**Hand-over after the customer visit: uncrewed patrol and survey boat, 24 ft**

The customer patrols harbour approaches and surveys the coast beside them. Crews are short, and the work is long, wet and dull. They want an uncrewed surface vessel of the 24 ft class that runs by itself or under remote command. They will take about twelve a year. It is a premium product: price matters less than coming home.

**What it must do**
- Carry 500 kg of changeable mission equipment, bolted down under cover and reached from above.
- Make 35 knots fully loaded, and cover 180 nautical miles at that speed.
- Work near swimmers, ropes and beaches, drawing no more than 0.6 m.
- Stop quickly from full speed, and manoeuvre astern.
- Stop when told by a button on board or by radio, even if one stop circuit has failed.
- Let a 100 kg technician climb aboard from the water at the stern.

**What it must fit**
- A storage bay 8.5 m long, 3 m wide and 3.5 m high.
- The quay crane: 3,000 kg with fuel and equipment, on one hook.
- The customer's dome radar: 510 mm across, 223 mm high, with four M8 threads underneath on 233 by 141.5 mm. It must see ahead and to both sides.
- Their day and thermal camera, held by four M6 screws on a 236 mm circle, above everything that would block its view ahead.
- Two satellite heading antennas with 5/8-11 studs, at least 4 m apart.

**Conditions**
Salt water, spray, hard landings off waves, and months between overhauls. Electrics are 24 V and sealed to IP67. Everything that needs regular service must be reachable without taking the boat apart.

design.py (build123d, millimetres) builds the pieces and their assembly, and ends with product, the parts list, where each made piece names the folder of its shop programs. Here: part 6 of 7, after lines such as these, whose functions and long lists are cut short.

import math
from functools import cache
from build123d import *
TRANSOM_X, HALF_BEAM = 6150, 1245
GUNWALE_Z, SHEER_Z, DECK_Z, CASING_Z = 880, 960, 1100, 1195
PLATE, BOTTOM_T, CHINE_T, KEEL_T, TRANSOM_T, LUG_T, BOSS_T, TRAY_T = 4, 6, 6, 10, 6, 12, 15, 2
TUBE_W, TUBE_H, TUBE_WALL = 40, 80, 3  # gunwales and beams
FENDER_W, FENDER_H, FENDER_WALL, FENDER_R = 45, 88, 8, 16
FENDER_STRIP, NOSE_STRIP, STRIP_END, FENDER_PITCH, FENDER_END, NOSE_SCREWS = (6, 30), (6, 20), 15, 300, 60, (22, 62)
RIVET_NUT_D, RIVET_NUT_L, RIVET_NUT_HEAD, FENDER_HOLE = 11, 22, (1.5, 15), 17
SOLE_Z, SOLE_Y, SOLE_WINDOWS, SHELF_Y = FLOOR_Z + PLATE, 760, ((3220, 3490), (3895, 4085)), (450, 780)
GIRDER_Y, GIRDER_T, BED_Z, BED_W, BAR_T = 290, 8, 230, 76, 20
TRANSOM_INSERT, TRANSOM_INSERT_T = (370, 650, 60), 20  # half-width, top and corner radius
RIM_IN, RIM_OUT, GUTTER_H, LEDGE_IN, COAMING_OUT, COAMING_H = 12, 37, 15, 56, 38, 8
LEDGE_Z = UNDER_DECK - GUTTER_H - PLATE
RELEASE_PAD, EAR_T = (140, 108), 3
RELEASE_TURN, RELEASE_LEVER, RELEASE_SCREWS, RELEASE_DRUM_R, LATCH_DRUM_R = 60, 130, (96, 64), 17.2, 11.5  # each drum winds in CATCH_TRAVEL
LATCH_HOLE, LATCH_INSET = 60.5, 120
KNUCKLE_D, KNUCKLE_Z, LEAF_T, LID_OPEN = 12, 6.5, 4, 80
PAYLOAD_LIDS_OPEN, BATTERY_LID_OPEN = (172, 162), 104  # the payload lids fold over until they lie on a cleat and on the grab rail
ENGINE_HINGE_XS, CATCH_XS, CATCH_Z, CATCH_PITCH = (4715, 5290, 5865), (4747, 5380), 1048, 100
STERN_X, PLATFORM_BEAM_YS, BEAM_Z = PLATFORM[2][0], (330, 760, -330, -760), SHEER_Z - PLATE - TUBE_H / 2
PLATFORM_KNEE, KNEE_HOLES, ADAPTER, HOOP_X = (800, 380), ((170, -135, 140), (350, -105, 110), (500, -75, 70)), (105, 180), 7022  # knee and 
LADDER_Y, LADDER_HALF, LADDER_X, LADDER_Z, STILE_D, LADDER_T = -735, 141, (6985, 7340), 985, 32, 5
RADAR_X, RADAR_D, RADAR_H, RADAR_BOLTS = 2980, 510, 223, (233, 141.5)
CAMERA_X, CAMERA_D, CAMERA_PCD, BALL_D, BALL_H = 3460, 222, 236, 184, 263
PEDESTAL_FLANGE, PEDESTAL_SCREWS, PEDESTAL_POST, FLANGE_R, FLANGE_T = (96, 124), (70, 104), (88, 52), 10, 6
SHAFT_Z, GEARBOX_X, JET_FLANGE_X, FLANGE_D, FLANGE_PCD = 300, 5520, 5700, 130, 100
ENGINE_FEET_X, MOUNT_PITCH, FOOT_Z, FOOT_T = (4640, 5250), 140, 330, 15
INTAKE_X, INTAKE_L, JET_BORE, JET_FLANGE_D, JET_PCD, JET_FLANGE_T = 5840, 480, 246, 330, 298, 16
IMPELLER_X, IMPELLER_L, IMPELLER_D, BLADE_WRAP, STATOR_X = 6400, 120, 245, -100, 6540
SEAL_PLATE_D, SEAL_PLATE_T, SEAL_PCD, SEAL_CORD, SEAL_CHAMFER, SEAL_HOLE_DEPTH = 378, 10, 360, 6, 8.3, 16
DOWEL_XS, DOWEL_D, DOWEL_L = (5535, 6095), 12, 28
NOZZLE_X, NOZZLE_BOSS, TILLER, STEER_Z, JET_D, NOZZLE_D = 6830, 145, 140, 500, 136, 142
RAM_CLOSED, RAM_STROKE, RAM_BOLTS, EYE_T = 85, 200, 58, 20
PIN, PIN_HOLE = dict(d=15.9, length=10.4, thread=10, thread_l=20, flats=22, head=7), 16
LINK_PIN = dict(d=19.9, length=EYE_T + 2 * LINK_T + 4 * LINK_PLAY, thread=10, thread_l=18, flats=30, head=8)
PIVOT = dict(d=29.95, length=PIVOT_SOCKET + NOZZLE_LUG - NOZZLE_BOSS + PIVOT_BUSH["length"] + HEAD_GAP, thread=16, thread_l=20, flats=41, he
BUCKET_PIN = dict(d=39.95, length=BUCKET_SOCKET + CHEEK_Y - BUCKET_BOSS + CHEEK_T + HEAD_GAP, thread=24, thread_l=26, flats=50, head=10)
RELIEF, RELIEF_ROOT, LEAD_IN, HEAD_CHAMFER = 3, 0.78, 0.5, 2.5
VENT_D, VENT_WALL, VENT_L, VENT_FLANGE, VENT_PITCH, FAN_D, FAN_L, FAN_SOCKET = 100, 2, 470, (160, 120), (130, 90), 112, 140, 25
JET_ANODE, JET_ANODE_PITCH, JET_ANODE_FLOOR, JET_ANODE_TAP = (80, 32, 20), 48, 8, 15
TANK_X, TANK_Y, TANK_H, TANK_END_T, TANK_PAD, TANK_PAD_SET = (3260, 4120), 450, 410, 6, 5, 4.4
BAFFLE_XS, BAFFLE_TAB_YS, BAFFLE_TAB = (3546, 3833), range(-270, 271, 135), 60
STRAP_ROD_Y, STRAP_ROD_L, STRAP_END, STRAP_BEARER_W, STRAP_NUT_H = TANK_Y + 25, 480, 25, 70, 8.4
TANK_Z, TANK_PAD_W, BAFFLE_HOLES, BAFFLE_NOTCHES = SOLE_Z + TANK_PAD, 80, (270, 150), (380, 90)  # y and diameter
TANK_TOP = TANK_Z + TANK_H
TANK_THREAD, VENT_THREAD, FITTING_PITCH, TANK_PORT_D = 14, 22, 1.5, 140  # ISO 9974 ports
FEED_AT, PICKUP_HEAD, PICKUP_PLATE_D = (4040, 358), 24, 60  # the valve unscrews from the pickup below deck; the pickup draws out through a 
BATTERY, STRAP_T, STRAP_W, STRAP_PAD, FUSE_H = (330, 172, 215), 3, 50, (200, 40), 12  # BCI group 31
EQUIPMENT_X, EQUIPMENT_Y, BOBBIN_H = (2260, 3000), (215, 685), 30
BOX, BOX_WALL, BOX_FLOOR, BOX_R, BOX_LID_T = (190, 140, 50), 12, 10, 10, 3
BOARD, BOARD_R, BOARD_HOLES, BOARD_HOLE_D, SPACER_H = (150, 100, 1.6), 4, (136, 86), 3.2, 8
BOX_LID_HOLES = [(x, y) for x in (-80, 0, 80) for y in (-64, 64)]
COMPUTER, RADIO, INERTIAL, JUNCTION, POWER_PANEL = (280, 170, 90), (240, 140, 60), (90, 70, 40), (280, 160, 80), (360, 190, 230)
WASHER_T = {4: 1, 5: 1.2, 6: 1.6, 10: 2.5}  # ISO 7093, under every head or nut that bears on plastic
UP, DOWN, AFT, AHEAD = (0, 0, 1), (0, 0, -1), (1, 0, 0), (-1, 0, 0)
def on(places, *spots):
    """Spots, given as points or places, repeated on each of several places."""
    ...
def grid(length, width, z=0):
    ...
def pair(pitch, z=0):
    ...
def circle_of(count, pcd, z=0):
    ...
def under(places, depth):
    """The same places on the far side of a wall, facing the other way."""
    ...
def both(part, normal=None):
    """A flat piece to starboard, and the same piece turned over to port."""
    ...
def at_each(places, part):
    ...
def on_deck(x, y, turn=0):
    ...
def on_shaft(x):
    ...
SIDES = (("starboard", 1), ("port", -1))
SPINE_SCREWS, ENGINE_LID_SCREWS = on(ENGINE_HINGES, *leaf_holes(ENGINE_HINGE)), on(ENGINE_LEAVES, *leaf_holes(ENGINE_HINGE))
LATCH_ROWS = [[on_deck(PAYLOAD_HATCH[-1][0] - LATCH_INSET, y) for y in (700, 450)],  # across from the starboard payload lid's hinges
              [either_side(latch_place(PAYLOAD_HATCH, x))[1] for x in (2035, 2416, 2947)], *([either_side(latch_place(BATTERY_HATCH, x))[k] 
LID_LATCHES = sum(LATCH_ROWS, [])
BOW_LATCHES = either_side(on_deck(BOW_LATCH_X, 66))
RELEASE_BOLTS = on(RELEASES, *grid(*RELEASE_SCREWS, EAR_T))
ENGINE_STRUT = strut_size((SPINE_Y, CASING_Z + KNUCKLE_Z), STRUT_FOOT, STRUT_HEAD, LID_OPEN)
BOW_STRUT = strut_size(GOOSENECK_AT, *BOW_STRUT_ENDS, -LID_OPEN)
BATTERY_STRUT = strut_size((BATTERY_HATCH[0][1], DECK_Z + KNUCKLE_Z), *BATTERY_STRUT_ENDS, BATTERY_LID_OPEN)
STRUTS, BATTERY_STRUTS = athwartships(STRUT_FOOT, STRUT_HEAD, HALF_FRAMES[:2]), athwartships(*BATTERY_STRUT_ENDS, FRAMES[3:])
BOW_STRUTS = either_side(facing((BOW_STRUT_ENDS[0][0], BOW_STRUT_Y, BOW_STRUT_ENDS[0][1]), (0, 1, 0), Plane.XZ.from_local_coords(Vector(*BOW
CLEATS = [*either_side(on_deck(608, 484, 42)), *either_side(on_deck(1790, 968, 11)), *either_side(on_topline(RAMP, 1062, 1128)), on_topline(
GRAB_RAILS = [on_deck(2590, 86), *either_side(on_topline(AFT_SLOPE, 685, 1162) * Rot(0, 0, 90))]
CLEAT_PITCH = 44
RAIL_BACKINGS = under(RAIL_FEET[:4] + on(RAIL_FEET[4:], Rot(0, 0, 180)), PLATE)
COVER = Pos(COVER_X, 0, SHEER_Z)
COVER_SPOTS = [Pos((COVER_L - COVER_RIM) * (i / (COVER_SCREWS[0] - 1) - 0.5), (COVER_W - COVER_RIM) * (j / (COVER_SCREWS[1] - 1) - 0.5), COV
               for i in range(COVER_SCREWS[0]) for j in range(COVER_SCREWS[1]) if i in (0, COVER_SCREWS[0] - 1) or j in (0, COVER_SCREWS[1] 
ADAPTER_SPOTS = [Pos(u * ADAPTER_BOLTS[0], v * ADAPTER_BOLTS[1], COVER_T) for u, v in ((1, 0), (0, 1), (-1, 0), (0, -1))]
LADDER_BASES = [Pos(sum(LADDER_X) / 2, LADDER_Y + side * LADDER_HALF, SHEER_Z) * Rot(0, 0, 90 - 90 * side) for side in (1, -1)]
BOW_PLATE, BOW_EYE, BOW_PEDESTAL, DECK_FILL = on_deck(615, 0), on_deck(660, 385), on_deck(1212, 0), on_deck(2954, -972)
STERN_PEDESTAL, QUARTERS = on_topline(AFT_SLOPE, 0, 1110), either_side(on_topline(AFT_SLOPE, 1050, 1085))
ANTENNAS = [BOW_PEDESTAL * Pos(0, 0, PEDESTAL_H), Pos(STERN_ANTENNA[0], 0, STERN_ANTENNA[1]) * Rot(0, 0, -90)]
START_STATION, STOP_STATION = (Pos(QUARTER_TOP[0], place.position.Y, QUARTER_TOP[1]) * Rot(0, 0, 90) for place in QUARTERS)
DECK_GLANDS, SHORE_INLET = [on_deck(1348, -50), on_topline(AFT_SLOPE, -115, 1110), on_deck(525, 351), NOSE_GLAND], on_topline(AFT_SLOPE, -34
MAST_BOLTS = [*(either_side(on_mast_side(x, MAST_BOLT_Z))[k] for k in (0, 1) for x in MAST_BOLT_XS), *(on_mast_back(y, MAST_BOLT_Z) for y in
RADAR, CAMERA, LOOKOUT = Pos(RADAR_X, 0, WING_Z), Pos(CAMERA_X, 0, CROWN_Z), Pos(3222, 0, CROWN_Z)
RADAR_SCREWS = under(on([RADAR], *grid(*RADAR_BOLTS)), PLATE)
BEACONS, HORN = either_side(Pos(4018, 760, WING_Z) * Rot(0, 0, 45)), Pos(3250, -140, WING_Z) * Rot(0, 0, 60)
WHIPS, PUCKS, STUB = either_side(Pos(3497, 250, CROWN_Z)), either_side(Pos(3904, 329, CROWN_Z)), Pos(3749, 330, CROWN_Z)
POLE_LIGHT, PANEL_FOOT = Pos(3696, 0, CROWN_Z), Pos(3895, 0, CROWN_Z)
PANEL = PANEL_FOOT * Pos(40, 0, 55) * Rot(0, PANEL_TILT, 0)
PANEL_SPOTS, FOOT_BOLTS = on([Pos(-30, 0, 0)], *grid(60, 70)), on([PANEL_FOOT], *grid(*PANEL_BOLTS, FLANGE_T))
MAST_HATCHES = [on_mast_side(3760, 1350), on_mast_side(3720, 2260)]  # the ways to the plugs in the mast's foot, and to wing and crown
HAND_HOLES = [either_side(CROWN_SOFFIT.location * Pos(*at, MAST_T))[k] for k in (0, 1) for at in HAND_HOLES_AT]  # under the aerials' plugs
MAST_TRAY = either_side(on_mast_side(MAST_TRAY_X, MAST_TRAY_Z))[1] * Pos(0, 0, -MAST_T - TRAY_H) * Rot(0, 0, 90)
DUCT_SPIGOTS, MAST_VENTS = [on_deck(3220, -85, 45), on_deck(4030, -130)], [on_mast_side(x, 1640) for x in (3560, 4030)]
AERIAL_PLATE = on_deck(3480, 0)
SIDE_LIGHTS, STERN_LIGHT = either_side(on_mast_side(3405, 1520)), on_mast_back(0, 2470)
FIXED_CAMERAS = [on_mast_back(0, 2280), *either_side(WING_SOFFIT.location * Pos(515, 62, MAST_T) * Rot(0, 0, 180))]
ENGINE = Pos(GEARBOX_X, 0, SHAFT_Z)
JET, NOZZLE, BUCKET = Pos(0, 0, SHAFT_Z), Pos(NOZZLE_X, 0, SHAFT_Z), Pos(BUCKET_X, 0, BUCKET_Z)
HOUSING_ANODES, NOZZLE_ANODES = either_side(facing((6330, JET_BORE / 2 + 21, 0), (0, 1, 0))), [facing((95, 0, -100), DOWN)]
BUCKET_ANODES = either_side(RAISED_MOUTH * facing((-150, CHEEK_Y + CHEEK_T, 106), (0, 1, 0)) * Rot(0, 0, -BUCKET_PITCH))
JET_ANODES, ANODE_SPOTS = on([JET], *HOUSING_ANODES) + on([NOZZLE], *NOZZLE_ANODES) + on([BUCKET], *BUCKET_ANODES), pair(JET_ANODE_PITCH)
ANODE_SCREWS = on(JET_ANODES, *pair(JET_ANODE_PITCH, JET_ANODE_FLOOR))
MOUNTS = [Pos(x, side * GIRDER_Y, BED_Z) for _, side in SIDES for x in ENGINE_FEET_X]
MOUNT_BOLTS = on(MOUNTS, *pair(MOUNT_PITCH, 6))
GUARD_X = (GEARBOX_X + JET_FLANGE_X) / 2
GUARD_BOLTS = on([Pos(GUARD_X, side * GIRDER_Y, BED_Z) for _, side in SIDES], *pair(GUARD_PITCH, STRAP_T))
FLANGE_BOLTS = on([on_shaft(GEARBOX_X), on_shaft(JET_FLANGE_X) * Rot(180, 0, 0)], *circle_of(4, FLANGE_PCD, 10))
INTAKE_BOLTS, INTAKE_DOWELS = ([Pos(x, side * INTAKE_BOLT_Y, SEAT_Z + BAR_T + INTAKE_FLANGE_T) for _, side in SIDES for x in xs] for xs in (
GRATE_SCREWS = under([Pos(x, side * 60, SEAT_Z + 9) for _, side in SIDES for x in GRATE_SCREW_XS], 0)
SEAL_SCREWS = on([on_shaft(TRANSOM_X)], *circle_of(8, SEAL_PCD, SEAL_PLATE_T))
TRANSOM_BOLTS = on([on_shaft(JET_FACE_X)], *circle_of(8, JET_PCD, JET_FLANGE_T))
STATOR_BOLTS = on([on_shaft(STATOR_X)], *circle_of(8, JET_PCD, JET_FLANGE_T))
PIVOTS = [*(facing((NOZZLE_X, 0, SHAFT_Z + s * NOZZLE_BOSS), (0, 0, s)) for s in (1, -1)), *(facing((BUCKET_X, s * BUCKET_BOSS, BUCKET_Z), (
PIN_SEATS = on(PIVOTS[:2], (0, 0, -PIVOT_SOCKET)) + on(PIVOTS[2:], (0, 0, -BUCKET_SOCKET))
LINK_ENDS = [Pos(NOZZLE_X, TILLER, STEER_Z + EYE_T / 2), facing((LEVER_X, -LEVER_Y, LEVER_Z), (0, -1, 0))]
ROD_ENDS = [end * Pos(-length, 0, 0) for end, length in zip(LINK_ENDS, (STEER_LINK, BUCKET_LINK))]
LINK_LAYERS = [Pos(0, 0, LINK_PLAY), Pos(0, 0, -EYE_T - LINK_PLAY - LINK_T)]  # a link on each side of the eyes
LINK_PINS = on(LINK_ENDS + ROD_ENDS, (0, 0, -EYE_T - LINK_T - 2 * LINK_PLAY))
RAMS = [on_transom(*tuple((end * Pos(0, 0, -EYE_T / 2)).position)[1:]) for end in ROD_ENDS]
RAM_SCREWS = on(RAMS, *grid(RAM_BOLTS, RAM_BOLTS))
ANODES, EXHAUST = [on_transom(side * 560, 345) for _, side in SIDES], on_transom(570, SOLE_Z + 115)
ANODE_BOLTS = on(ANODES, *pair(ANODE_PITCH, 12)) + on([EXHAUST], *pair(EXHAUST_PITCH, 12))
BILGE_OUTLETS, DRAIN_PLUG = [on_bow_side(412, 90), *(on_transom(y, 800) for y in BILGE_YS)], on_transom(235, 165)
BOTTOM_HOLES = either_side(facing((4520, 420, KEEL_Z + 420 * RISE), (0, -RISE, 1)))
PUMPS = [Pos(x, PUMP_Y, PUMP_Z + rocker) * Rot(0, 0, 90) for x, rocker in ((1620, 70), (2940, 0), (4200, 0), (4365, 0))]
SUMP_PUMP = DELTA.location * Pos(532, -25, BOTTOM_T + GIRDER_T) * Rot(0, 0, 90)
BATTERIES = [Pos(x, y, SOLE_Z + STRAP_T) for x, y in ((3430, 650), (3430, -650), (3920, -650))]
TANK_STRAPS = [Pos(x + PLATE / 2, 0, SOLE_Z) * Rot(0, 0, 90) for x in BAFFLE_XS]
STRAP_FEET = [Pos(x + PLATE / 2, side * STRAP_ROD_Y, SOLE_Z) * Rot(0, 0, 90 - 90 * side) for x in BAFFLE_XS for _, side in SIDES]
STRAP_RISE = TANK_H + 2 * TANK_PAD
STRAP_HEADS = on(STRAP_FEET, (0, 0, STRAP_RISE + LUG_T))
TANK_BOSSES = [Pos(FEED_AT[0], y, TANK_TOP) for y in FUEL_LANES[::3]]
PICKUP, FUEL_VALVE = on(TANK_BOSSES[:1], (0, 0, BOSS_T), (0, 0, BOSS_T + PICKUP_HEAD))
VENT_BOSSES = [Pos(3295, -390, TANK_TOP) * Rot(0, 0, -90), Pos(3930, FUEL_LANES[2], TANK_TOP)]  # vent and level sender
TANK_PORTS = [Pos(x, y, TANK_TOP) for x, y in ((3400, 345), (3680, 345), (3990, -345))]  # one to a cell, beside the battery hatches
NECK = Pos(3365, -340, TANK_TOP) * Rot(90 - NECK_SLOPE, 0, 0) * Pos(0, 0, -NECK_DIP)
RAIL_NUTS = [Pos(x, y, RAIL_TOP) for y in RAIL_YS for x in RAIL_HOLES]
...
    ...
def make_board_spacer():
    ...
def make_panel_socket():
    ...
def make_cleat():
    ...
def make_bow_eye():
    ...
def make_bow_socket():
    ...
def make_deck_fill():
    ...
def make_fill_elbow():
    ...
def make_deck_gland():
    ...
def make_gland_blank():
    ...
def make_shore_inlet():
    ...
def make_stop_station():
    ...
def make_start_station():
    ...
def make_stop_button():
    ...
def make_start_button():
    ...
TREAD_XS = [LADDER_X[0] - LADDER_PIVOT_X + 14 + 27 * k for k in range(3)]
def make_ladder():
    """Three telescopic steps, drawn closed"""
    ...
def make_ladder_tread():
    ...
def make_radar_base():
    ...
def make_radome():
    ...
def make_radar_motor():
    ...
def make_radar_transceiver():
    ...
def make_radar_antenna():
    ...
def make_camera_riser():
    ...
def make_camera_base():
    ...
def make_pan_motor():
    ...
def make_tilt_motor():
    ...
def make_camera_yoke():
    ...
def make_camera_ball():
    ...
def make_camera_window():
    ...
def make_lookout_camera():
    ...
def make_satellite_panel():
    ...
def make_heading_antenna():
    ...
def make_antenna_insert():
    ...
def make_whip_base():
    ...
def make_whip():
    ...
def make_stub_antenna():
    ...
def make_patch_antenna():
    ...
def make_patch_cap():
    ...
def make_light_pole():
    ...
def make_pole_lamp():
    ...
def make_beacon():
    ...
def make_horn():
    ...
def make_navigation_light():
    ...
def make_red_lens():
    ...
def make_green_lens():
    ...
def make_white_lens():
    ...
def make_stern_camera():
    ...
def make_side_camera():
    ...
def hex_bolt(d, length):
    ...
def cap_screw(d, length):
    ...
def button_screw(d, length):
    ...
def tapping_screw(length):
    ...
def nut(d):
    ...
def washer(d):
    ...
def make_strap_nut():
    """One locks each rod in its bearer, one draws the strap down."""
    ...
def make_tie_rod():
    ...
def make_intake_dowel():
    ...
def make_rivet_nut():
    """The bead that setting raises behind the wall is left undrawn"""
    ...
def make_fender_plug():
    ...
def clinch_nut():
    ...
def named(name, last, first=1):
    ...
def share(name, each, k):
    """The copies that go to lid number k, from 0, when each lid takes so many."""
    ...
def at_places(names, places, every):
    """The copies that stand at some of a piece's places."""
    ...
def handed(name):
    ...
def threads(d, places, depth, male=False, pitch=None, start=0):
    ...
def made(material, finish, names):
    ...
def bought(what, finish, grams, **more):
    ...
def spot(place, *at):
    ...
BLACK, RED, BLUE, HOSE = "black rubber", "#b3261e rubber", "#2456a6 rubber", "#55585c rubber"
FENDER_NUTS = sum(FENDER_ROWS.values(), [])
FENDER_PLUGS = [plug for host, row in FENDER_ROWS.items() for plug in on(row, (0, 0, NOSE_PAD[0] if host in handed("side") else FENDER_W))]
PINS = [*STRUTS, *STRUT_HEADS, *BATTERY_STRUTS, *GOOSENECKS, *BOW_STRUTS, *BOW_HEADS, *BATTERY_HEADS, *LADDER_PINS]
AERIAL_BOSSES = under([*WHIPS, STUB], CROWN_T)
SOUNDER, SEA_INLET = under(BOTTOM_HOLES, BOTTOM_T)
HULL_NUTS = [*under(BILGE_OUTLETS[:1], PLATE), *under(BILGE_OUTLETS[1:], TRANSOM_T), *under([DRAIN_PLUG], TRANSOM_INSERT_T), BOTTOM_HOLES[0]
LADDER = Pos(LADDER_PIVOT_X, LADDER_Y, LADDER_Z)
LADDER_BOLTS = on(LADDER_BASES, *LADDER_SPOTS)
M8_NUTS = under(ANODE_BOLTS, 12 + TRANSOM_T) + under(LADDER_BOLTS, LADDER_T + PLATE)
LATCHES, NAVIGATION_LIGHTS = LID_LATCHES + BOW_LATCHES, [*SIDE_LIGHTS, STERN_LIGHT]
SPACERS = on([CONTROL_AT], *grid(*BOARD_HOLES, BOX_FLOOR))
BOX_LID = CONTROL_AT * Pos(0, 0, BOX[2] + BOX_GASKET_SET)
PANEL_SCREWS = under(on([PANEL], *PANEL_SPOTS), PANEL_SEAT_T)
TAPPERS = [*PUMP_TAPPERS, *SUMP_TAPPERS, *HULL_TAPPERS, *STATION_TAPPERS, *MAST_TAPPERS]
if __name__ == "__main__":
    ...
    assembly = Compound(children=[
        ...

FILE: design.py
        *both(BEAM_AT * platform_edge(0, -TUBE_W / 2)[0] * make_quarter_tube(), UP),  # Quarter tube
        *both(BEAM_AT * platform_edge(1, -TUBE_W / 2)[0] * make_corner_tube(), UP),  # Corner tube
        BEAM_AT * platform_edge(2, -TUBE_W / 2)[0] * make_stern_tube(),  # Stern tube-1
        *at_each([Pos(TRANSOM_X, y, BEAM_Z) for y in PLATFORM_BEAM_YS], make_platform_beam()),  # Platform beam
        *at_each([Pos(TRANSOM_X, y, BEAM_Z - TUBE_H / 2) for y in PLATFORM_BEAM_YS], make_platform_knee()),  # Platform knee
        COVER * make_cover_ring(),  # Cover ring-1
        COVER * make_square_cover(),  # Square cover-1
        COVER * make_sonar_adapter(),  # Sonar adapter-1
        *at_each(on([COVER], *COVER_SPOTS), button_screw(6, 20)),  # Cover screw
        *at_each(on([COVER], *ADAPTER_SPOTS), hex_bolt(8, 20)),  # Adapter bolt
        *both(FENDER_AT * make_bow_fender(), UP),  # Bow fender
        *both(SIDE_FENDER_AT * make_side_fender(), UP),  # Side fender
        *both(PLATFORM_FENDERS[0] * make_quarter_fender(), UP),  # Quarter fender
        *both(PLATFORM_FENDERS[1] * make_corner_fender(), UP),  # Corner fender
        PLATFORM_FENDERS[2] * make_stern_fender(),  # Stern fender-1
        *at_each(NOSE_PADS, make_nose_pad()),  # Nose pad
        *both(FENDER_AT * make_bow_strip(), UP),  # Bow strip
        *both(SIDE_FENDER_AT * make_side_strip(), UP),  # Side strip
        *both(PLATFORM_FENDERS[0] * make_quarter_strip(), UP),  # Quarter strip
        *both(PLATFORM_FENDERS[1] * make_corner_strip(), UP),  # Corner strip
        PLATFORM_FENDERS[2] * make_stern_strip(),  # Stern strip-1
        *at_each(NOSE_PADS, make_nose_strip()),  # Nose strip
        *at_each(FENDER_NUTS + RAIL_NUTS, make_rivet_nut()),  # Rivet nut
        *at_each(on(FENDER_NUTS, (0, 0, FENDER_WALL + FENDER_STRIP[0])), button_screw(8, 30)),  # Fender screw
        *at_each(FENDER_PLUGS, make_fender_plug()),  # Fender plug
        *at_each(LADDER_BASES, make_ladder_base()),  # Ladder base
        *at_each([Pos(HOOP_X, LADDER_Y + side * (LADDER_HALF + 30), SHEER_Z + LADDER_T) for _, side in SIDES], make_ladder_hoop()),  # Ladder hoop
        LADDER * make_ladder(),  # Ladder-1
        *at_each([LADDER * Pos(x, 0, 0) for x in TREAD_XS], make_ladder_tread()),  # Ladder tread
        *at_each(LADDER_BOLTS, hex_bolt(8, 20)),  # Ladder bolt
        *at_each(GRAB_RAILS, make_grab_rail()),  # Grab rail
        *at_each(CLEATS, make_cleat()),  # Cleat
        *at_each(under(CLEATS, PLATE), make_cleat_backing()),  # Cleat backing
        *at_each(CLEAT_BOLTS, hex_bolt(8, 25)),  # Cleat bolt
        BOW_EYE * make_bow_eye(),  # Bow eye-1
        BOW_EYE * Pos(0, 0, -PLATE - LUG_T) * make_bow_eye_backing(),  # Bow eye backing-1
        Location() * make_bow_eye_knee(),  # Bow eye knee-1
        *at_each(EYE_BOLTS, button_screw(10, 35)),  # Eye bolt
        *at_each(EYE_NUTS, nut(10)),  # Eye nut
        *at_each(RAIL_BACKINGS, make_rail_backing()),  # Rail backing
        *at_each(DECK_BOLTS, hex_bolt(8, 25)),  # Deck bolt
        BOW_PLATE * make_bow_socket(),  # Bow socket-1
        DECK_FILL * make_deck_fill(),  # Deck fill-1
        DECK_FILL * make_fill_elbow(),  # Fill elbow-1
        *at_each(DECK_GLANDS, make_deck_gland()),  # Deck gland
        DECK_GLANDS[2] * make_gland_blank(),  # Gland blank-1
        AERIAL_PLATE * make_aerial_plate(),  # Aerial plate-1
        *at_each(DUCT_SPIGOTS, make_duct_spigot()),  # Duct spigot
        SHORE_INLET * make_shore_inlet(),  # Shore inlet-1
        BOW_PEDESTAL * make_bow_pedestal(),  # Bow pedestal-1
        STERN_PEDESTAL * make_stern_pedestal(),  # Stern pedestal-1
        *at_each(ANTENNAS, make_antenna_insert()),  # Antenna insert
        *at_each(ANTENNAS, make_heading_antenna()),  # Heading antenna
        *at_each(QUARTERS, make_quarter_bracket()),  # Quarter bracket
        STOP_STATION * make_stop_station(),  # Stop station-1
        STOP_STATION * make_stop_button(),  # Stop button-1
        START_STATION * make_start_station(),  # Start station-1
        START_STATION * make_start_button(),  # Start button-1
        *at_each(TAPPERS, tapping_screw(13)),  # Tapping screw
        *at_each(BRACKET_SCREWS, washer(4)),  # Bracket washer
        *at_each(on(BRACKET_SCREWS, (0, 0, WASHER_T[4])), tapping_screw(16)),  # Bracket screw
        *both(make_mast_side_step()),  # Mast side step
        Location() * make_mast_back_step(),  # Mast back step-1
        Location() * make_starboard_mast_shell(),  # Starboard mast shell-1
        Location() * make_port_mast_shell(),  # Port mast shell-1
        Location() * make_mast_back(),  # Mast back-1
        Location() * make_wing_top(),  # Wing top-1
        Location() * make_wing_fascia(),  # Wing fascia-1
        *both(make_wing_soffit()),  # Wing soffit
        Location() * make_crown_plate(),  # Crown plate-1
        *at_each(AERIAL_BOSSES, make_antenna_boss()),  # Antenna boss
        Location() * make_crown_fascia(),  # Crown fascia-1
        *both(make_crown_soffit()),  # Crown soffit
        *at_each(HAND_HOLES, make_hand_hole_cover()),  # Hand hole cover
        MAST_TRAY * make_mast_tray(),  # Mast tray-1
        *at_each(MAST_VENTS, make_mast_vent()),  # Mast vent
        *at_each(MAST_BOLTS, button_screw(8, 16)),  # Mast bolt
        RADAR * make_radar_base(),  # Radar base-1
        RADAR * make_radome(),  # Radome-1
        RADAR * make_radar_motor(),  # Radar motor-1
        RADAR * make_radar_transceiver(),  # Radar transceiver-1
        RADAR * make_radar_antenna(),  # Radar antenna-1
        *at_each(RADAR_SCREWS, hex_bolt(8, 20)),  # Radar bolt
        CAMERA * make_camera_riser(),  # Camera riser-1
        CAMERA * make_camera_base(),  # Camera base-1
        CAMERA * make_pan_motor(),  # Pan motor-1
        CAMERA * make_camera_yoke(),  # Camera yoke-1

        *at_each([CAMERA * Pos(0, 0, BALL_H) * Rot(0, 0, turn) for turn in (0, 180)], make_tilt_motor()),  # Tilt motor
        CAMERA * Pos(0, 0, BALL_H) * make_camera_ball(),  # Camera ball-1
        CAMERA * Pos(0, 0, BALL_H) * make_camera_window(),  # Camera window-1
        *at_each(CAMERA_SCREWS, button_screw(6, 16)),  # Camera screw
        LOOKOUT * make_lookout_camera(),  # Lookout camera-1
        PANEL_FOOT * make_panel_foot(),  # Panel foot-1
        PANEL * make_satellite_panel(),  # Satellite panel-1
        *at_each(PANEL_SCREWS, washer(5)),  # Panel washer
        *at_each(on(PANEL_SCREWS, (0, 0, WASHER_T[5])), button_screw(5, 16)),  # Panel screw
        *at_each(FOOT_BOLTS, washer(6)),  # Foot washer
        *at_each(on(FOOT_BOLTS, (0, 0, WASHER_T[6])), hex_bolt(6, 16)),  # Foot bolt
        *at_each(WHIPS, make_whip_base()),  # Whip base
        *at_each(WHIPS, make_whip()),  # Whip
        STUB * make_stub_antenna(),  # Stub antenna-1
        *at_each(PUCKS, make_patch_antenna()),  # Patch antenna
        *at_each(PUCKS, make_patch_cap()),  # Patch cap
        POLE_LIGHT * make_light_pole(),  # Light pole-1
        POLE_LIGHT * make_pole_lamp(),  # Pole lamp-1
        *at_each(BEACONS, make_beacon()),  # Beacon
        HORN * make_horn(),  # Horn-1
        *at_each(NAVIGATION_LIGHTS, make_navigation_light()),  # Navigation light
        SIDE_LIGHTS[0] * make_green_lens(),  # Green lens-1
        SIDE_LIGHTS[1] * make_red_lens(),  # Red lens-1
        STERN_LIGHT * make_white_lens(),  # White lens-1
        FIXED_CAMERAS[0] * make_stern_camera(),  # Stern camera-1
        *at_each(FIXED_CAMERAS[1:], make_side_camera()),  # Side camera
        *at_each(MOUNTS, make_engine_mount()),  # Engine mount
        *at_each(MOUNT_BOLTS, hex_bolt(12, 25)),  # Mount bolt
        *at_each(on(MOUNTS, (0, 0, FOOT_Z - BED_Z - 14.8)) + on(MOUNTS, (0, 0, FOOT_Z + FOOT_T - BED_Z)), nut(16)),  # Levelling nut
        ENGINE * make_engine(),  # Engine-1
        ENGINE * make_engine_cover(),  # Engine cover-1
        ENGINE * make_crankshaft(),  # Crankshaft-1
        ENGINE * make_torsional_coupling(),  # Torsional coupling-1
        ENGINE * make_gearbox(),  # Gearbox-1
        ENGINE * make_gearbox_output(),  # Gearbox output-1
        ENGINE * make_hydraulic_pump(),  # Hydraulic pump-1
        ENGINE * make_drive_shaft(),  # Drive shaft-1
        *at_each(FLANGE_BOLTS, hex_bolt(10, 25)),  # Flange bolt
        Pos(GUARD_X, 0, BED_Z) * Rot(0, 0, 90) * make_shaft_guard(),  # Shaft guard-1
        *at_each(GUARD_BOLTS, hex_bolt(8, 20)),  # Guard bolt
        JET * make_jet_intake(),  # Jet intake-1
        JET * make_intake_grate(),  # Intake grate-1
        *at_each(GRATE_SCREWS, cap_screw(6, 20)),  # Grate screw
        on_shaft(TRANSOM_X + SEAL_CORD / 2) * make_transom_seal(),  # Transom seal-1
        on_shaft(TRANSOM_X) * make_seal_plate(),  # Seal plate-1
        *at_each(SEAL_SCREWS, button_screw(6, 20)),  # Seal screw
        JET * make_thrust_bearing_cup(),  # Thrust bearing cup-1
        JET * make_thrust_bearing_cone(),  # Thrust bearing cone-1
        JET * make_shaft_seal(),  # Shaft seal-1
        JET * make_jet_shaft(),  # Jet shaft-1
        JET * make_impeller_key(),  # Impeller key-1
        JET * make_impeller(),  # Impeller-1
        on_shaft(IMPELLER_X + IMPELLER_L) * make_impeller_nut(),  # Impeller nut-1
        JET * make_impeller_housing(),  # Impeller housing-1
        JET * make_wear_ring(),  # Wear ring-1
        JET * make_jet_stator(),  # Jet stator-1
        JET * make_water_bearing(),  # Water bearing-1
        NOZZLE * make_steering_nozzle(),  # Steering nozzle-1
        BUCKET * make_reverse_bucket(),  # Reverse bucket-1
        *at_each(JET_ANODES, make_jet_anode()),  # Jet anode
        *at_each(ANODE_SCREWS, cap_screw(6, 20)),  # Anode screw
        *at_each(INTAKE_BOLTS, hex_bolt(10, 35)),  # Intake bolt
        *at_each(on(INTAKE_DOWELS, (0, 0, -DOWEL_L)), make_intake_dowel()),  # Intake dowel
        *at_each(TRANSOM_BOLTS, cap_screw(10, 40)),  # Transom screw
        *at_each(STATOR_BOLTS, cap_screw(10, 35)),  # Stator screw
        *at_each(PIN_SEATS[:2], make_pivot_pin()),  # Pivot pin
        *at_each(on(PIVOTS[:2], (0, 0, 2)), make_pivot_bush()),  # Pivot bush
        *at_each(PIN_SEATS[2:], make_bucket_pin()),  # Bucket pin
        *at_each(on(PIVOTS[2:], (0, 0, 2)), make_bucket_bush()),  # Bucket bush
        *at_each(RAMS, make_ram_barrel()),  # Ram barrel
        *at_each(ROD_ENDS, make_ram_rod()),  # Ram rod
        *at_each(RAM_SCREWS, hex_bolt(8, 35)),  # Ram bolt
        *at_each(on(ROD_ENDS[:1], *LINK_LAYERS), make_steering_link()),  # Steering link
        *at_each(on(ROD_ENDS[1:], *LINK_LAYERS), make_bucket_link()),  # Bucket link
        *at_each([end * layer for ends in zip(LINK_ENDS, ROD_ENDS) for layer in LINK_LAYERS for end in ends], make_link_bush()),  # Link bush
        *at_each(LINK_PINS, make_link_pin()),  # Link pin
        *at_each(under(LINK_PINS, 0), washer(10)),  # Link washer
        *at_each(under(LINK_PINS, WASHER_T[10]), nut(10)),  # Link nut
        HYDRAULICS_AT * make_hydraulic_pack(),  # Hydraulic pack-1
        *at_each(ANODES, make_anode()),  # Anode
        EXHAUST * make_exhaust_outlet(),  # Exhaust outlet-1
        *at_each(ANODE_BOLTS, hex_bolt(8, 30)),  # Through bolt
        *at_each(M8_NUTS, nut(8)),  # Lock nut
        MUFFLER_AT * make_muffler(),  # Muffler-1
        STRAINER_AT * make_sea_strainer(),  # Sea strainer-1
        BOTTOM_HOLES[1] * Rot(0, 0, 180) * make_seacock(),  # Seacock-1
        SEA_INLET * make_skin_fitting(),  # Skin fitting-1
        SOUNDER * make_depth_sounder(),  # Depth sounder-1
        *at_each(BILGE_OUTLETS, make_bilge_outlet()),  # Bilge outlet
        DRAIN_PLUG * make_drain_plug(),  # Drain plug-1
        *at_each(HULL_NUTS, make_hull_nut()),  # Hull nut
        *at_each(PUMPS, make_bilge_pump()),  # Bilge pump
        SUMP_PUMP * make_sump_pump(),  # Sump pump-1
        *at_each(VENTS, make_vent_flange()),  # Vent flange
        *at_each(on(VENTS, Pos(0, 0, FLANGE_T) * Rot(0, -90, 0)), make_vent_pipe()),  # Vent pipe
        *at_each(FANS, make_bilge_fan()),  # Bilge fan
        *at_each(on(FANS, (0, 0, FAN_L)), make_fan_hood()),  # Fan hood
        *at_each(FAN_SEALS, make_fan_seal()),  # Fan seal
        EXTINGUISHER_AT * make_extinguisher(),  # Extinguisher-1
        FILTER_AT * make_fuel_filter(),  # Fuel filter-1
        Pos(sum(TANK_X) / 2, 0, TANK_Z) * make_tank_tub(),  # Tank tub-1
        Pos(TANK_X[0], 0, TANK_Z) * make_tank_front(),  # Tank front-1
        Pos(TANK_X[1] - TANK_END_T, 0, TANK_Z) * make_tank_back(),  # Tank back-1
        *at_each([Pos(x, 0, TANK_Z) for x in BAFFLE_XS], make_tank_baffle()),  # Tank baffle
        Location() * make_tank_top(),  # Tank top-1
        *at_each(TANK_BOSSES, make_tank_boss()),  # Tank boss
        *at_each(VENT_BOSSES, make_vent_boss()),  # Vent boss
        *at_each(TANK_PORTS, make_tank_port()),  # Tank port
        NECK * make_tank_neck(),  # Tank neck-1
        PICKUP * make_fuel_pickup(),  # Fuel pickup-1
        FUEL_VALVE * make_fuel_valve(),  # Fuel valve-1
        on_deck(*FEED_AT) * make_pickup_plate(),  # Pickup plate-1
        TANK_BOSSES[1] * Pos(0, 0, BOSS_T) * make_hose_elbow(),  # Hose elbow-1
        VENT_BOSSES[0] * Pos(0, 0, BOSS_T) * make_vent_elbow(),  # Vent elbow-1
        VENT_BOSSES[1] * Pos(0, 0, BOSS_T) * make_level_sender(),  # Level sender-1
        *at_each(TANK_STRAPS + on(TANK_STRAPS, (0, 0, TANK_TOP - SOLE_Z)), make_tank_pad()),  # Tank pad
        *at_each(on(TANK_STRAPS, (0, 0, STRAP_RISE)), make_tank_strap()),  # Tank strap
        *at_each(on(STRAP_FEET, (0, 0, -PLATE)), make_strap_bearer()),  # Strap bearer
        *at_each(on(STRAP_FEET, (0, 0, STRAP_ROD_L - PLATE - BOSS_T)), make_tie_rod()),  # Tie rod
        *at_each(STRAP_FEET + STRAP_HEADS + on(STRAP_HEADS, (0, 0, STRAP_NUT_H)), make_strap_nut()),  # Strap nut
        *at_each(on(BATTERIES, (0, 0, -STRAP_T)), make_battery_tray()),  # Battery tray
        *at_each(BATTERIES, make_battery()),  # Battery
        *at_each(on(BATTERIES, (0, 0, -STRAP_T)), make_battery_strap()),  # Battery strap
        *at_each(STRAP_PADS, make_strap_pad()),  # Strap pad
        *at_each(FUSES, make_terminal_fuse()),  # Terminal fuse
        EARTH * make_earth_lug(),  # Earth lug-1
        POWER_AT * make_power_panel(),  # Power panel-1
        *at_each(JUNCTIONS, make_junction_box()),  # Junction box
        GATEWAY_AT * make_engine_gateway(),  # Engine gateway-1
        *at_each(UNIT_SCREWS + RELEASE_BOLTS, button_screw(6, 12)),  # Unit screw
        *at_each(VENT_SCREWS, button_screw(6, 16)),  # Vent screw
        *at_each(under(UNIT_SCREWS, EAR_T + PLATE) + under(SPINE_SCREWS, LEAF_T + PLATE) + under(VENT_SCREWS, FLANGE_T + PLATE), clinch_nut()),  # Clinch nut
        *at_each(TRANSITS, make_cable_transit()),  # Cable transit
        *at_each(GROMMETS, make_hose_grommet()),  # Hose grommet
        FILL_GROMMET * make_fill_grommet(),  # Fill grommet-1
        VENT_GROMMET * make_vent_grommet(),  # Vent grommet-1
        *at_each(PORTHOLES + MAST_HATCHES, make_inspection_hatch()),  # Inspection hatch
        *at_each(BOBBINS, make_shock_mount()),  # Shock mount
        Location() * make_equipment_tray(),  # Equipment tray-1
        *at_each(on(BOBBINS, (0, 0, BOBBIN_H + PLATE)), button_screw(8, 16)),  # Tray screw
        COMPUTER_AT * make_perception_computer(),  # Perception computer-1
        RADIO_AT * make_radio_unit(),  # Radio unit-1
        INERTIAL_AT * make_inertial_unit(),  # Inertial unit-1
        CONTROL_AT * make_control_box(),  # Control box-1
        *at_each(SPACERS, make_board_spacer()),  # Board spacer
        CONTROL_AT * Pos(0, 0, BOX_FLOOR + SPACER_H) * make_control_board(),  # Control board-1
        *at_each(on(SPACERS, (0, 0, SPACER_H + BOARD[2])), cap_screw(3, 6)),  # Board screw
        *at_each(BOX_SOCKETS, make_panel_socket()),  # Panel socket
        CONTROL_AT * Pos(0, 0, BOX[2]) * make_control_box_gasket(),  # Control box gasket-1
        BOX_LID * make_control_box_lid(),  # Control box lid-1
        *at_each([BOX_LID * Pos(x, y, BOX_LID_T) for x, y in BOX_LID_HOLES] + CASE_SCREWS, button_screw(5, 16)),  # Case screw
    ])

    ALLOY, EXTRUDED, BAR, STAINLESS = "aluminium 5052-H32", "aluminium 6063-T6", "aluminium 6061-T6", "stainless steel 316"
    GREY, CHARCOAL, STEEL, WHITE, DARK = "#ccd1de paint", "#33353f paint", "stainless steel", "white plastic", "#22232a plastic"
    DIESEL, JET_UNIT = "marine turbodiesel motor 184 kW at 3800 rpm with torsional coupling, 1:1 gearbox with 24 V clutch valve, and 12 l/min steering pump", "waterjet 245, intake with shaft, thrust bearing and face seal"
    RAM, STRUT, CATCH = "hydraulic cylinder 40/25 x 200 with IP67 position sensor and lock valve", "gas strut {} N, stroke {:.0f}, stainless, self-holding", "slam catch with spring bolt, for a pull cable"
    LATCH, HINGE, BIG_HINGE = "flush quarter-turn hatch latch with detent", "butt hinge 88 x 42", "strap hinge 116 x 64"
    HEAD, DOME, STEPS = "stabilised day and thermal pan-tilt camera 24 V 40 W with servo motor drives, encoders, slip ring and riser", "dome radar 510, 24 V 20 W, with antenna motor and heading pickup", "telescopic boarding ladder, three steps"
    LIGHT, RELEASE, BOW_LATCH = "LED navigation light 24 V 2 W, IP67", "release lever for two pull cables, with return spring and stops", "flush quarter-turn release for two pull cables, with return spring and key"
    fasteners = {"Deck hinge screw": "ISO7380 M5x20", "Deck hinge nut": "ISO7040 M5", "Engine hinge screw": "ISO7380 M6x16", "Engine hinge nut": "ISO7040 M6", "Pin nut": "ISO7040 M10",
                 "Cover screw": "ISO7380 M6x20", "Tapping screw": "TAPPING 4.2x13", "Mast bolt": "ISO7380 M8x16", "Camera screw": "ISO7380 M6x16", "Mount bolt": "ISO4017 M12x25", "Levelling nut": "ISO4032 M16",
                 "Flange bolt": "ISO4017 M10x25", "Intake bolt": "ISO4017 M10x35", "Transom screw": "ISO4762 M10x40", "Stator screw": "ISO4762 M10x35", "Through bolt": "ISO4017 M8x30", "Lock nut": "ISO7040 M8",
                 "Unit screw": "ISO7380 M6x12", "Clinch nut": "CLINCH M6", "Tray screw": "ISO7380 M8x16", "Board screw": "ISO4762 M3x6", "Case screw": "ISO7380 M5x16",
                 "Cleat bolt": "ISO4017 M8x25", "Bracket screw": "TAPPING 4.2x16", "Panel screw": "ISO7380 M5x16", "Foot bolt": "ISO4017 M6x16", "Vent screw": "ISO7380 M6x16",
                 "Deck bolt": "ISO4017 M8x25", "Eye bolt": "ISO7380 M10x35", "Eye nut": "ISO7040 M10", "Link nut": "ISO7040 M10", "Strap nut": "ISO4032 M10",
                 "Tie rod": f"ROD M10x{STRAP_ROD_L}", "Ram bolt": "ISO4017 M8x35", "Intake dowel": f"ISO2338 {DOWEL_D}x{DOWEL_L}",
                 "Anode screw": "ISO4762 M6x20", "Fender screw": "ISO7380 M8x30",
                 "Grate screw": "ISO4762 M6x20", "Seal screw": "ISO7380 M6x20", "Bow catch screw": "ISO7380 M6x20", "Cowl screw": "TAPPING 4.2x13",
                 **dict.fromkeys(("Adapter bolt", "Ladder bolt", "Radar bolt", "Guard bolt"), "ISO4017 M8x20")}
    on_flange = lambda x: on([Plane.YZ.offset(x).location], *circle_of(4, FLANGE_PCD))
    case_feet = lambda size: threads(5, under(grid(size[0] - 24, size[1] - 24), 0), 18)
    stud = lambda d, length, pitch=None: threads(d, [Location()], length, True, pitch)
    anode_threads = lambda places: threads(6, on(places, *ANODE_SPOTS), JET_ANODE_TAP)

    bulkheads = ["Bow bulkhead-1", "Collision bulkhead-1", "Tank bulkhead-1", "Engine bulkhead-1"]
    frames = ["Bow frame-1", "Fore payload frame-1", "Aft payload frame-1", "Tank frame-1"]
    engine_floors = ["Sump floor-1", "Gearbox floor-1"]
    rail_nuts = named("Rivet nut", len(FENDER_NUTS + RAIL_NUTS), len(FENDER_NUTS) + 1)
    fenders = [copy for name in ("Bow fender", "Side fender", "Nose pad", "Quarter fender", "Corner fender") for copy in named(name, 2)] + ["Stern fender-1"]
    strips = [f"{fender.split()[0]} strip{fender[-2:]}" for fender in fenders]
    hatch_names = ("Bow", "Payload", "Battery")
    prong_webs, bow_gunwales = [named(f"{level} prong web", 2) for level in ("Lower", "Middle", "Upper")], ["Bow gunwale-1", "Port bow gunwale-1"]
    ledges, inner_rims = ([copy for hatch in hatch_names for copy in named(f"{hatch} {part}", 2)] for part in ("ledge", "rim"))
    fore_rims, aft_rims = ([copy for hatch in hatch_names for copy in handed(f"{hatch.lower()} {end} rim")] for end in ("fore", "aft"))
    sills = [copy for hatch in hatch_names for copy in (f"{hatch} sill-1", f"Port {hatch.lower()} sill-1")]
    lid_plates = [*handed("payload lid"), *named("Battery lid", 2)]
    lids = [f"{side} {kind} lid" for kind in ("payload", "battery") for side, _ in SIDES]

    bow_lids, engine_lids = ([f"{side} {kind} lid" for side, _ in SIDES] for kind in ("bow", "engine"))
    scoops, cowls = ([*named(f"Starboard {name}", 2), *named(f"Port {name}", 2)] for name in ("scoop", "cowl"))
    clinched_in = ["Sole-1"] * len(SOLE_SCREWS) + ["Starboard shelf-1"] * len(STARBOARD_SCREWS) + ["Port shelf-1"] * len(PORT_SCREWS) + ["Deck-1"] * len(MAST_BOX_SCREWS) + ["Casing-1"] * len(SPINE_SCREWS)
    clinched_in += [plate for plate in handed("shelf") for _ in range(4)]
    clinched = lambda plate: [f"Clinch nut-{k}" for k, host in enumerate(clinched_in, 1) if host == plate]
    engine_set = ["Engine-1", "Engine cover-1", "Crankshaft-1", "Torsional coupling-1", "Gearbox-1", "Gearbox output-1", "Hydraulic pump-1"]
    intake_set = ["Jet intake-1", "Thrust bearing cup-1", "Thrust bearing cone-1", "Shaft seal-1", "Jet shaft-1"]
    quarter_turn = [-90, -90, *(90 * side * way for side in (-1, 1, -1) for way in (-1, -1, 1)), -90, -90]
    latch_bodies, cams = (named(f"Latch {part}", len(LID_LATCHES)) + named(f"Bow latch {part}", 2) for part in ("body", "cam"))
    unlatched = lambda places: {f"latch {LATCHES.index(place) + 1}": quarter_turn[LATCHES.index(place)] for place in places}
    pins = lambda places: at_places("Shoulder pin + Pin nut", places, PINS)
    struts = [(f"{name} tube-{k}", f"{name} rod-{k}", place, stroke) for name, places, (_, stroke) in (("Strut", STRUTS, ENGINE_STRUT), ("Bow strut", BOW_STRUTS, BOW_STRUT), ("Battery strut", BATTERY_STRUTS, BATTERY_STRUT))
              for k, place in enumerate(places, 1)]
    stays = {lid: list(strut[:2]) for lid, strut in zip(engine_lids + bow_lids + lids[2:], struts[:4:2] + struts[4:])}
    opens = dict(zip(lids + bow_lids + engine_lids, [*PAYLOAD_LIDS_OPEN, BATTERY_LID_OPEN, BATTERY_LID_OPEN, *[LID_OPEN] * 4]))
    under_lids = [[*named("Lid outer rail", 2), *(f"Lid {name}-1" for name in ("rail", "corner rail", "latch bar", "middle rail"))], [*named("Lid rail", 3, 2), *named("Lid end bar", 2), "Lid spur-1"],
                  *([*share("Long lid rib", 2, k), f"Lid lug-{k + 9}"] for k in (0, 1))]
    under_bow_lids = [[*share("Short lid rib", 2, k), *share("Bow lid rib", 2, k), *share("Gooseneck", 2, k), *share("Latch keeper", 2, k), f"Lid lug-{k + 7}"] for k in (0, 1)]
    releases = [f"{side} release" for side, _ in SIDES]
    catch_bodies, bolts = (named(f"Catch {part}", 4) + named(f"Bow catch {part}", 4) for part in ("body", "bolt"))
    drums = [*((release, RELEASE_TURN) for release in releases), *unlatched(BOW_LATCHES).items()]
    link_pin = lambda k: [f"Link {part}-{k}" for part in ("pin", "washer", "nut")]
    cam_tips = [[spot(place, LATCH_INSET - LEDGE_IN - 6, 0, LEDGE_Z - DECK_Z) for place in row] for row in LATCH_ROWS]
    ram_out = [end.position.X - TRANSOM_X - RAM_CLOSED for end in ROD_ENDS]
    deck_tappers, station_tappers, mast_tappers = (1 + TAPPERS.index(screws[0]) for screws in (HULL_TAPPERS, STATION_TAPPERS, MAST_TAPPERS))

    product = {
        "name": "Uncrewed surface vessel, 24 ft",
        "yearly": 12,
        "pieces": {
            **made(ALLOY, GREY, "Keel, Bow bulkhead, Transom, Starboard bottom, Port bottom, Aft bottom, Starboard chine, Port chine, Aft chine, Starboard side, Port side, Aft side, Starboard shoulder, "
                   "Port shoulder, Aft shoulder, Starboard notch wall, Port notch wall, Prong top, Delta plate, Jet seat, Deck, Casing, Platform, Platform knee, Cover ring, Bow sill, Bow ledge, Bow coaming, "
                   "Payload sill, Payload ledge, Payload coaming, Battery sill, Battery ledge, Battery coaming, Engine rim, Engine ledge, Bow lid, Starboard payload lid, Port payload lid, Battery lid, "
                   "Starboard engine lid, Port engine lid, Starboard scoop, Port scoop, Scoop cheek, Starboard mast shell, Port mast shell, Mast back, Wing top, Wing fascia, Wing soffit, Crown plate, "
                   "Crown fascia, Crown soffit, Mast side step, Mast back step, Port bow sill, Port payload sill, Port battery sill, Spray lip, Transom insert"),
            **made(EXTRUDED, GREY, ", ".join(copy[:-2] for copy in inner_rims + fore_rims + aft_rims)),
            **made(ALLOY, "aluminium", "Collision bulkhead, Tank bulkhead, Engine bulkhead, Bow frame, Fore payload frame, Aft payload frame, Tank frame, Half frame, Inner stringer, Middle stringer, "
                   "Outer stringer, Engine girder, Engine bed, Lifting lug, Sole, Starboard shelf, Port shelf, Pump bracket, Tank bay tray, Engine bay tray, Gooseneck, Latch keeper, "
                   "Lid lug, Sole bearer, Tank chock, Cleat backing, Vent flange, Antenna boss, Stem post, Stern lifting lug, Bow eye backing, Bow eye knee, Rail backing, Sump pump pad, "
                   "Cross tray, Tank tray, Mast tray, Vent boss, Chock face, Strap bearer, Transom post, Transom beam, Sump floor, Gearbox floor, Stringer knee, "
                   "Lower prong web, Middle prong web, Upper prong web, Release pad, "
                   "Engine lid rib, Spine bar, Sonar adapter, Tank tub, Tank front, Tank back, Tank baffle, Tank top, Tank boss, Tank strap, Battery strap, Battery tray, Shaft guard, Equipment tray, Control box lid"),
            **made(ALLOY, CHARCOAL, "Starboard cowl, Port cowl, Cowl end, Cowl divider, Square cover"),
            **made(EXTRUDED, GREY, "Bow gunwale, Port bow gunwale, Aft gunwale, Quarter tube, Corner tube, Stern tube, Platform beam"),
            **made(EXTRUDED, "aluminium", "Deck beam, Mast beam, Long lid rib, Short lid rib, Bow lid rib, Tank neck, Vent pipe, Bow strip, Side strip, Quarter strip, Corner strip, Stern strip, Nose strip, "
                   "Lid rail, Lid end bar, Lid spur, Lid middle rail, Lid outer rail, Lid corner rail, Lid latch bar"),
            **made(EXTRUDED, CHARCOAL, "Grab rail"),
            **made(BAR, "aluminium", "Payload rail, Control box"),
            **made(STAINLESS, STEEL, "Ladder base, Ladder hoop, Steering link, Bucket link"),
            **{name: {**made(STAINLESS, STEEL, name)[name], "threads": threads(pin["thread"], [Location()], pin["thread_l"], True, start=RELIEF)}
               for name, pin in (("Shoulder pin", PIN), ("Link pin", LINK_PIN), ("Pivot pin", PIVOT), ("Bucket pin", BUCKET_PIN))},
            **made("phenolic laminate", "#7a4a26 plastic", "Pivot bush, Bucket bush"),  # rudder-bearing grade, good for 45 MPa
            **made("rubber EPDM", "#3a3b46 rubber", "Bow fender, Side fender, Quarter fender, Corner fender, Stern fender, Nose pad, Control box gasket"),
            **made("rubber NBR", BLACK, "Tank pad, Chock pad"),
            **made("foam", BLACK, "Bow gasket, Payload gasket, Battery gasket, Engine gasket, Strap pad, Fan seal"),
            **made("foam", "#e6dfb8 plastic", "Side foam, Bow foam"),
            **made("PA12", "#b9c4d6 plastic", "Bow pedestal, Stern pedestal, Panel foot"),
            **made("PA12", DARK, "Quarter bracket, Fan hood"),
            **made("FR4", "#1c6b3c plastic", "Control board"),
            **{name: {"bought": standard, "finish": STEEL, "material": STAINLESS} for name, standard in fasteners.items()},
            **{f"{name} washer": bought(f"large washer ISO 7093 M{d}", STEEL, grams, material=STAINLESS) for name, d, grams in (("Bracket", 4, 0.8), ("Panel", 5, 1.5), ("Foot", 6, 2.8), ("Link", 10, 12))},
            "Catch screw": {"bought": "ISO7380 M10x20", "finish": CHARCOAL, "material": STAINLESS},
            "Rivet nut": bought("closed-end rivet nut M8, knurled, flat head", STEEL, 9, material=STAINLESS, threads=threads(8, [Location()], RIVET_NUT_L - 2)),
            "Fender plug": bought("rubber plug 17 for a fender's bolt hole", "#3a3b46 rubber", 2.5, material="rubber EPDM"),
            "Engine": bought(DIESEL, "#8d949c paint", 296000),
            "Engine cover": bought(DIESEL, DARK, 4000),
            "Crankshaft": bought(DIESEL, "steel", 38000),
            "Torsional coupling": bought(DIESEL, "blackened steel", 7000),
            "Gearbox": bought(DIESEL, "#8d949c paint", 40000),
            "Gearbox output": bought(DIESEL, "steel", 7000, threads=threads(10, on_flange(0), 18)),
            "Hydraulic pump": bought(DIESEL, "#24508f paint", 3500),
            "Drive shaft": bought("constant-velocity shaft 1000 N m, 180 long", "#8c2a1e paint", 5200),
            "Engine mount": bought("marine engine mount 150 kg with M16 stud", CHARCOAL, 1900, threads=threads(16, [Pos(0, 0, 140)], 74, True)),
            "Jet intake": bought(JET_UNIT, CHARCOAL, 24500, threads=threads(10, on_jet(TRANSOM_BOLTS), 46, start=JET_FLANGE_T) + threads(6, on_jet(GRATE_SCREWS), 23, start=11)),
            "Intake grate": bought("waterjet 245, intake block with ramp, lip and grate", CHARCOAL, 3100),
            "Seal plate": bought("waterjet 245, transom seal plate", CHARCOAL, 600),
            "Transom seal": {"bought": f"ORING {JET_FLANGE_D}x{SEAL_CORD}", "finish": BLACK, "material": "rubber NBR"},
            "Thrust bearing cup": bought(JET_UNIT, "steel", 600),
            "Thrust bearing cone": bought(JET_UNIT, "steel", 450),
            "Shaft seal": bought(JET_UNIT, DARK, 300),
            "Jet shaft": bought(JET_UNIT, STEEL, 10100, threads=threads(10, on_flange(JET_FLANGE_X + 18), 18) + threads(30, on_jet([on_shaft(IMPELLER_X + IMPELLER_L + 22)]), 23, True, 2)),
            "Impeller key": bought("parallel key DIN 6885 10 x 8 x 70", STEEL, 42, material=STAINLESS),
            "Impeller": bought("waterjet 245, four-blade impeller", STEEL, 9500, material=STAINLESS),
            "Impeller nut": bought("waterjet 245, impeller nut M30 x 2", STEEL, 160, material=STAINLESS, threads=threads(30, [Pos(0, 0, 18)], 18, pitch=2)),
            "Impeller housing": bought("waterjet 245, impeller housing with wear ring", CHARCOAL, 11300, threads=threads(10, on_jet(STATOR_BOLTS), 36, start=JET_FLANGE_T) + anode_threads(HOUSING_ANODES)),
            "Wear ring": bought("waterjet 245, impeller housing with wear ring", STEEL, 3600),
            "Jet stator": bought("waterjet 245, stator with water-lubricated bearing", CHARCOAL, 14400, threads=threads(BUCKET_PIN["thread"], on_jet(PIN_SEATS[2:]), BUCKET_PIN["thread_l"] + 3)),
            "Water bearing": bought("waterjet 245, stator with water-lubricated bearing", "brass", 300),
            "Steering nozzle": bought("waterjet 245, steering nozzle", CHARCOAL, 3200, threads=threads(PIVOT["thread"], on([Pos(-NOZZLE_X, 0, -SHAFT_Z)], *PIN_SEATS[:2]), PIVOT["thread_l"] + 2) + anode_threads(NOZZLE_ANODES)),
            "Reverse bucket": bought("waterjet 245, split-duct reverse bucket", CHARCOAL, 13900, threads=anode_threads(BUCKET_ANODES)),
            "Jet anode": bought("aluminium block anode 80 x 32 x 20", "aluminium", 130),
            "Link bush": bought("polymer plain bearing 20 x 23 x 10", DARK, 1.5),
            "Ram barrel": bought(RAM, CHARCOAL, 3900, threads=threads(8, grid(RAM_BOLTS, RAM_BOLTS, -TRANSOM_INSERT_T), 16)),
            "Ram rod": bought(RAM, "chrome", 1550),
            "Hydraulic pack": bought("hydraulic tank with filter, 90 bar relief valve, steering priority valve, 55 bar port relief valve and two proportional valves 24 V 24 W, IP67", "#24508f paint", 11000),
            "Anode": bought("aluminium hull anode 140", "aluminium", 480),
            "Exhaust outlet": bought("transom exhaust outlet 100", STEEL, 2300, material=STAINLESS),
            "Muffler": bought("wet exhaust silencer 100", "#55585c plastic", 4500),
            "Sea strainer": bought("raw water strainer 32", "#9db4c0 plastic", 1800),
            "Seacock": bought("composite seacock 32", DARK, 450, threads=threads(42, [Pos(0, 0, 50)], 50, pitch=2)),
            "Skin fitting": bought("composite skin fitting M42", DARK, 90, threads=stud(42, 50, 2)),
            "Bilge outlet": bought("composite skin fitting M42 with non-return flap and barbed tail for 25 hose", DARK, 90, threads=stud(42, 30, 2)),
            "Drain plug": bought("composite transom drain M42 with screw plug", DARK, 80, threads=stud(42, 40, 2)),
            "Depth sounder": bought("through-hull depth sounder 24 V 3 W, IP67", DARK, 600, threads=stud(42, 60, 2)),
            "Hull nut": bought("composite back nut M42", DARK, 30, threads=threads(42, [Pos(0, 0, 14)], 14, pitch=2)),
            "Bilge pump": bought("automatic bilge pump 24 V 60 W with level switch, IP67", WHITE, 1100),
            "Sump pump": bought("low-profile automatic bilge pump 24 V 50 W with level switch, IP67", WHITE, 600),
            "Duct spigot": bought("through-deck spigot for 63 air duct", DARK, 80),
            "Mast vent": bought("clamshell vent with spigot for 63 air duct", "#ccd1de plastic", 110),
            "Bilge fan": bought("in-line bilge fan 100, 24 V 60 W, IP67", WHITE, 700),
            "Extinguisher": bought("automatic clean-agent extinguisher 4 kg with two-pole IP67 discharge switch", "#c0281e paint", 7600),
            "Fuel filter": bought("diesel filter and water separator", "#e3dcc4 paint", 2400),
            "Fuel pickup": bought("fuel pickup tube 10 x 400, M14 x 1.5 male and female", STEEL, 150, material=STAINLESS,
                                  threads=stud(TANK_THREAD, BOSS_T, FITTING_PITCH) + threads(TANK_THREAD, [Pos(0, 0, PICKUP_HEAD)], BOSS_T + 3, pitch=FITTING_PITCH)),
            "Fuel valve": bought("solenoid fuel shut-off valve 24 V 10 W, IP67, shut without current, M14 x 1.5, tail 10", STEEL, 420, material=STAINLESS, threads=stud(TANK_THREAD, BOSS_T, FITTING_PITCH)),
            "Pickup plate": bought("watertight deck plate 60 with screw lid", "#ccd1de plastic", 60),
            "Hose elbow": bought("hose elbow M14 x 1.5, tail 10", STEEL, 110, material=STAINLESS, threads=stud(TANK_THREAD, BOSS_T, FITTING_PITCH)),
            "Vent elbow": bought("hose elbow M22 x 1.5, tail 16", STEEL, 210, material=STAINLESS, threads=stud(VENT_THREAD, BOSS_T, FITTING_PITCH)),
            "Level sender": bought("ultrasonic fuel level sender M22 x 1.5, 24 V 1 W, IP67", STEEL, 180, threads=stud(VENT_THREAD, BOSS_T, FITTING_PITCH)),
            "Tank port": bought("weld-in inspection port for fuel tanks, 120 clear, with sealed screw lid", "aluminium", 650, material=BAR),
            "Battery": bought("AGM battery 12 V 105 Ah, group 31", DARK, 32000),
            "Terminal fuse": bought("insulated battery post clamp with 300 A fuse", "#c0281e plastic", 110),
            "Earth lug": bought("tinned ring terminal M6 for the protective earth", STEEL, 12),
            "Power panel": bought("power panel 12 and 24 V with isolators, fuses, chargers, residual-current breaker and galvanic isolator", "#4a5568 paint", 14000),
            "Junction box": bought("sealed junction box IP67, 24 keyed sockets, with sensor inputs and fused outputs switched over CAN", "#7b828c plastic", 2200),
            "Engine gateway": bought("isolated CAN gateway for a J1939 engine, 24 V 2 W, IP67", "#7b828c plastic", 350),
            "Aerial plate": bought("deck plate with five sealed coaxial feed-throughs", STEEL, 380),
            "Cable transit": bought("watertight transit for four cables, with inserts and blanks", DARK, 60),
            "Hose grommet": bought("bulkhead bush for 32 hose", DARK, 25),
            "Fill grommet": bought("bulkhead bush for 48 hose", DARK, 30),
            "Vent grommet": bought("bulkhead bush for 22 hose", DARK, 18),
            "Hand hole cover": bought("watertight inspection hatch 110", "#ccd1de plastic", 150),
            "Inspection hatch": bought("watertight inspection hatch 200", "aluminium", 900),
            "Shock mount": bought("bobbin shock mount 40 x 30, M8", DARK, 90, threads=stud(8, 16) + threads(8, [Pos(0, 0, BOBBIN_H)], 18)),
            "Perception computer": bought("fanless marine computer 24 V 120 W, IP67", CHARCOAL, 5500, threads=case_feet(COMPUTER)),
            "Radio unit": bought("network switch, CAN gateway, mesh radio, two-channel stop receiver, AIS and GNSS receiver 24 V 40 W, IP67", "#4a5568 paint", 2400, threads=case_feet(RADIO)),
            "Inertial unit": bought("inertial measurement unit 24 V 2 W, IP67", "#c4661f paint", 350, threads=case_feet(INERTIAL)),
            "Board spacer": bought("hexagon spacer M3 x 8, male and female", "brass", 2, threads=stud(3, 5) + threads(3, [Pos(0, 0, SPACER_H)], 6)),
            "Panel socket": bought("keyed M12 panel socket with M16 x 1.5 thread", STEEL, 30, threads=stud(16, BOX_WALL, 1.5)),
            **{f"{name} {part}": bought(STRUT.format(newtons, stroke), finish, round(0.6 * length, -1)) for part, finish in (("tube", CHARCOAL), ("rod", "chrome"))
               for name, newtons, (length, stroke) in (("Strut", 300, ENGINE_STRUT), ("Bow strut", 150, BOW_STRUT), ("Battery strut", 200, BATTERY_STRUT))},
            "Catch body": bought(CATCH, DARK, 520, threads=threads(10, under(pair(CATCH_PITCH), 0), 20)),
            "Catch bolt": bought(CATCH, STEEL, 90),
            "Bow catch body": bought(f"flanged {CATCH}", DARK, 240),
            "Bow catch bolt": bought(f"flanged {CATCH}", STEEL, 90),
            "Release base": bought(RELEASE, DARK, 150),
            "Release lever": bought(RELEASE, "#c0281e paint", 130),
            "Deck hinge leaf": bought(HINGE, CHARCOAL, 70),
            "Deck hinge flap": bought(HINGE, CHARCOAL, 60),
            "Engine hinge leaf": bought(BIG_HINGE, "#5a5c68 paint", 140),
            "Engine hinge flap": bought(BIG_HINGE, "#5a5c68 paint", 125),
            "Latch body": bought(LATCH, STEEL, 210, threads=threads(60, [Pos(0, 0, 4)], 8, True, 1)),
            "Latch cam": bought(LATCH, STEEL, 130),
            "Bow latch body": bought(BOW_LATCH, STEEL, 240, threads=threads(60, [Pos(0, 0, 4)], 8, True, 1)),
            "Bow latch cam": bought(BOW_LATCH, STEEL, 150),
            "Latch bezel": bought("latch bezel M60 x 1", "white paint", 70, threads=threads(60, [Pos(0, 0, 5)], 5, pitch=1)),
            "Cleat": bought("horn cleat 150", CHARCOAL, 130, threads=threads(8, under(pair(CLEAT_PITCH), 0), 19)),
            "Bow eye": bought("pad eye 116 for four M10 bolts", STEEL, 640, material=STAINLESS),
            "Bow socket": bought("capped payload socket on a 150 deck plate", DARK, 600),
            "Deck fill": bought("vented diesel deck fill 38", "white paint", 260, threads=threads(50, [Location()], 36, True, 2, 12)),
            "Fill elbow": bought("deck fill elbow with beaded 38 tail and 16 vent tail", "aluminium", 380, threads=threads(50, [Location()], 36, pitch=2, start=16)),
            "Gland blank": bought("blanking plug 8 for a cable gland", DARK, 4),
            "Deck gland": bought("deck cable gland 8", "#7b828c plastic", 25),
            "Shore inlet": bought("shore charging inlet 16 A, IP67", STEEL, 260),
            "Stop station": bought("lit emergency stop station with two break contacts, 24 V 2 W, IP67", "#f59a1b plastic", 260),
            "Stop button": bought("lit emergency stop station with two break contacts, 24 V 2 W, IP67", "#c0281e plastic", 20),
            "Start station": bought("start station 24 V, IP67", DARK, 240),
            "Start button": bought("start station 24 V, IP67", "#1f6b45 plastic", 10),
            "Ladder": bought(STEPS, STEEL, 2600),
            "Ladder tread": bought(STEPS, DARK, 120),
            "Radar base": bought(DOME, WHITE, 1600, threads=threads(8, under(grid(*RADAR_BOLTS), 0), 20)),
            "Radome": bought(DOME, WHITE, 1100),
            "Radar motor": bought(DOME, "blackened steel", 700),
            "Radar transceiver": bought(DOME, "aluminium", 800),
            "Radar antenna": bought(DOME, "#1c6b3c paint", 1700),
            "Camera riser": bought(HEAD, WHITE, 900),
            "Camera base": bought(HEAD, "#77768a plastic", 1100),
            "Pan motor": bought(HEAD, "blackened steel", 600),
            "Camera yoke": bought(HEAD, WHITE, 1800),
            "Tilt motor": bought(HEAD, "blackened steel", 200),
            "Camera ball": bought(HEAD, WHITE, 2300),
            "Camera window": bought(HEAD, "black plastic", 30),
            "Lookout camera": bought("forward camera head 24 V 8 W, IP67", WHITE, 1200),
            "Satellite panel": bought("flat satellite terminal 24 V 40 W, IP67", WHITE, 1100, threads=threads(5, under(PANEL_SPOTS, 0), 14)),
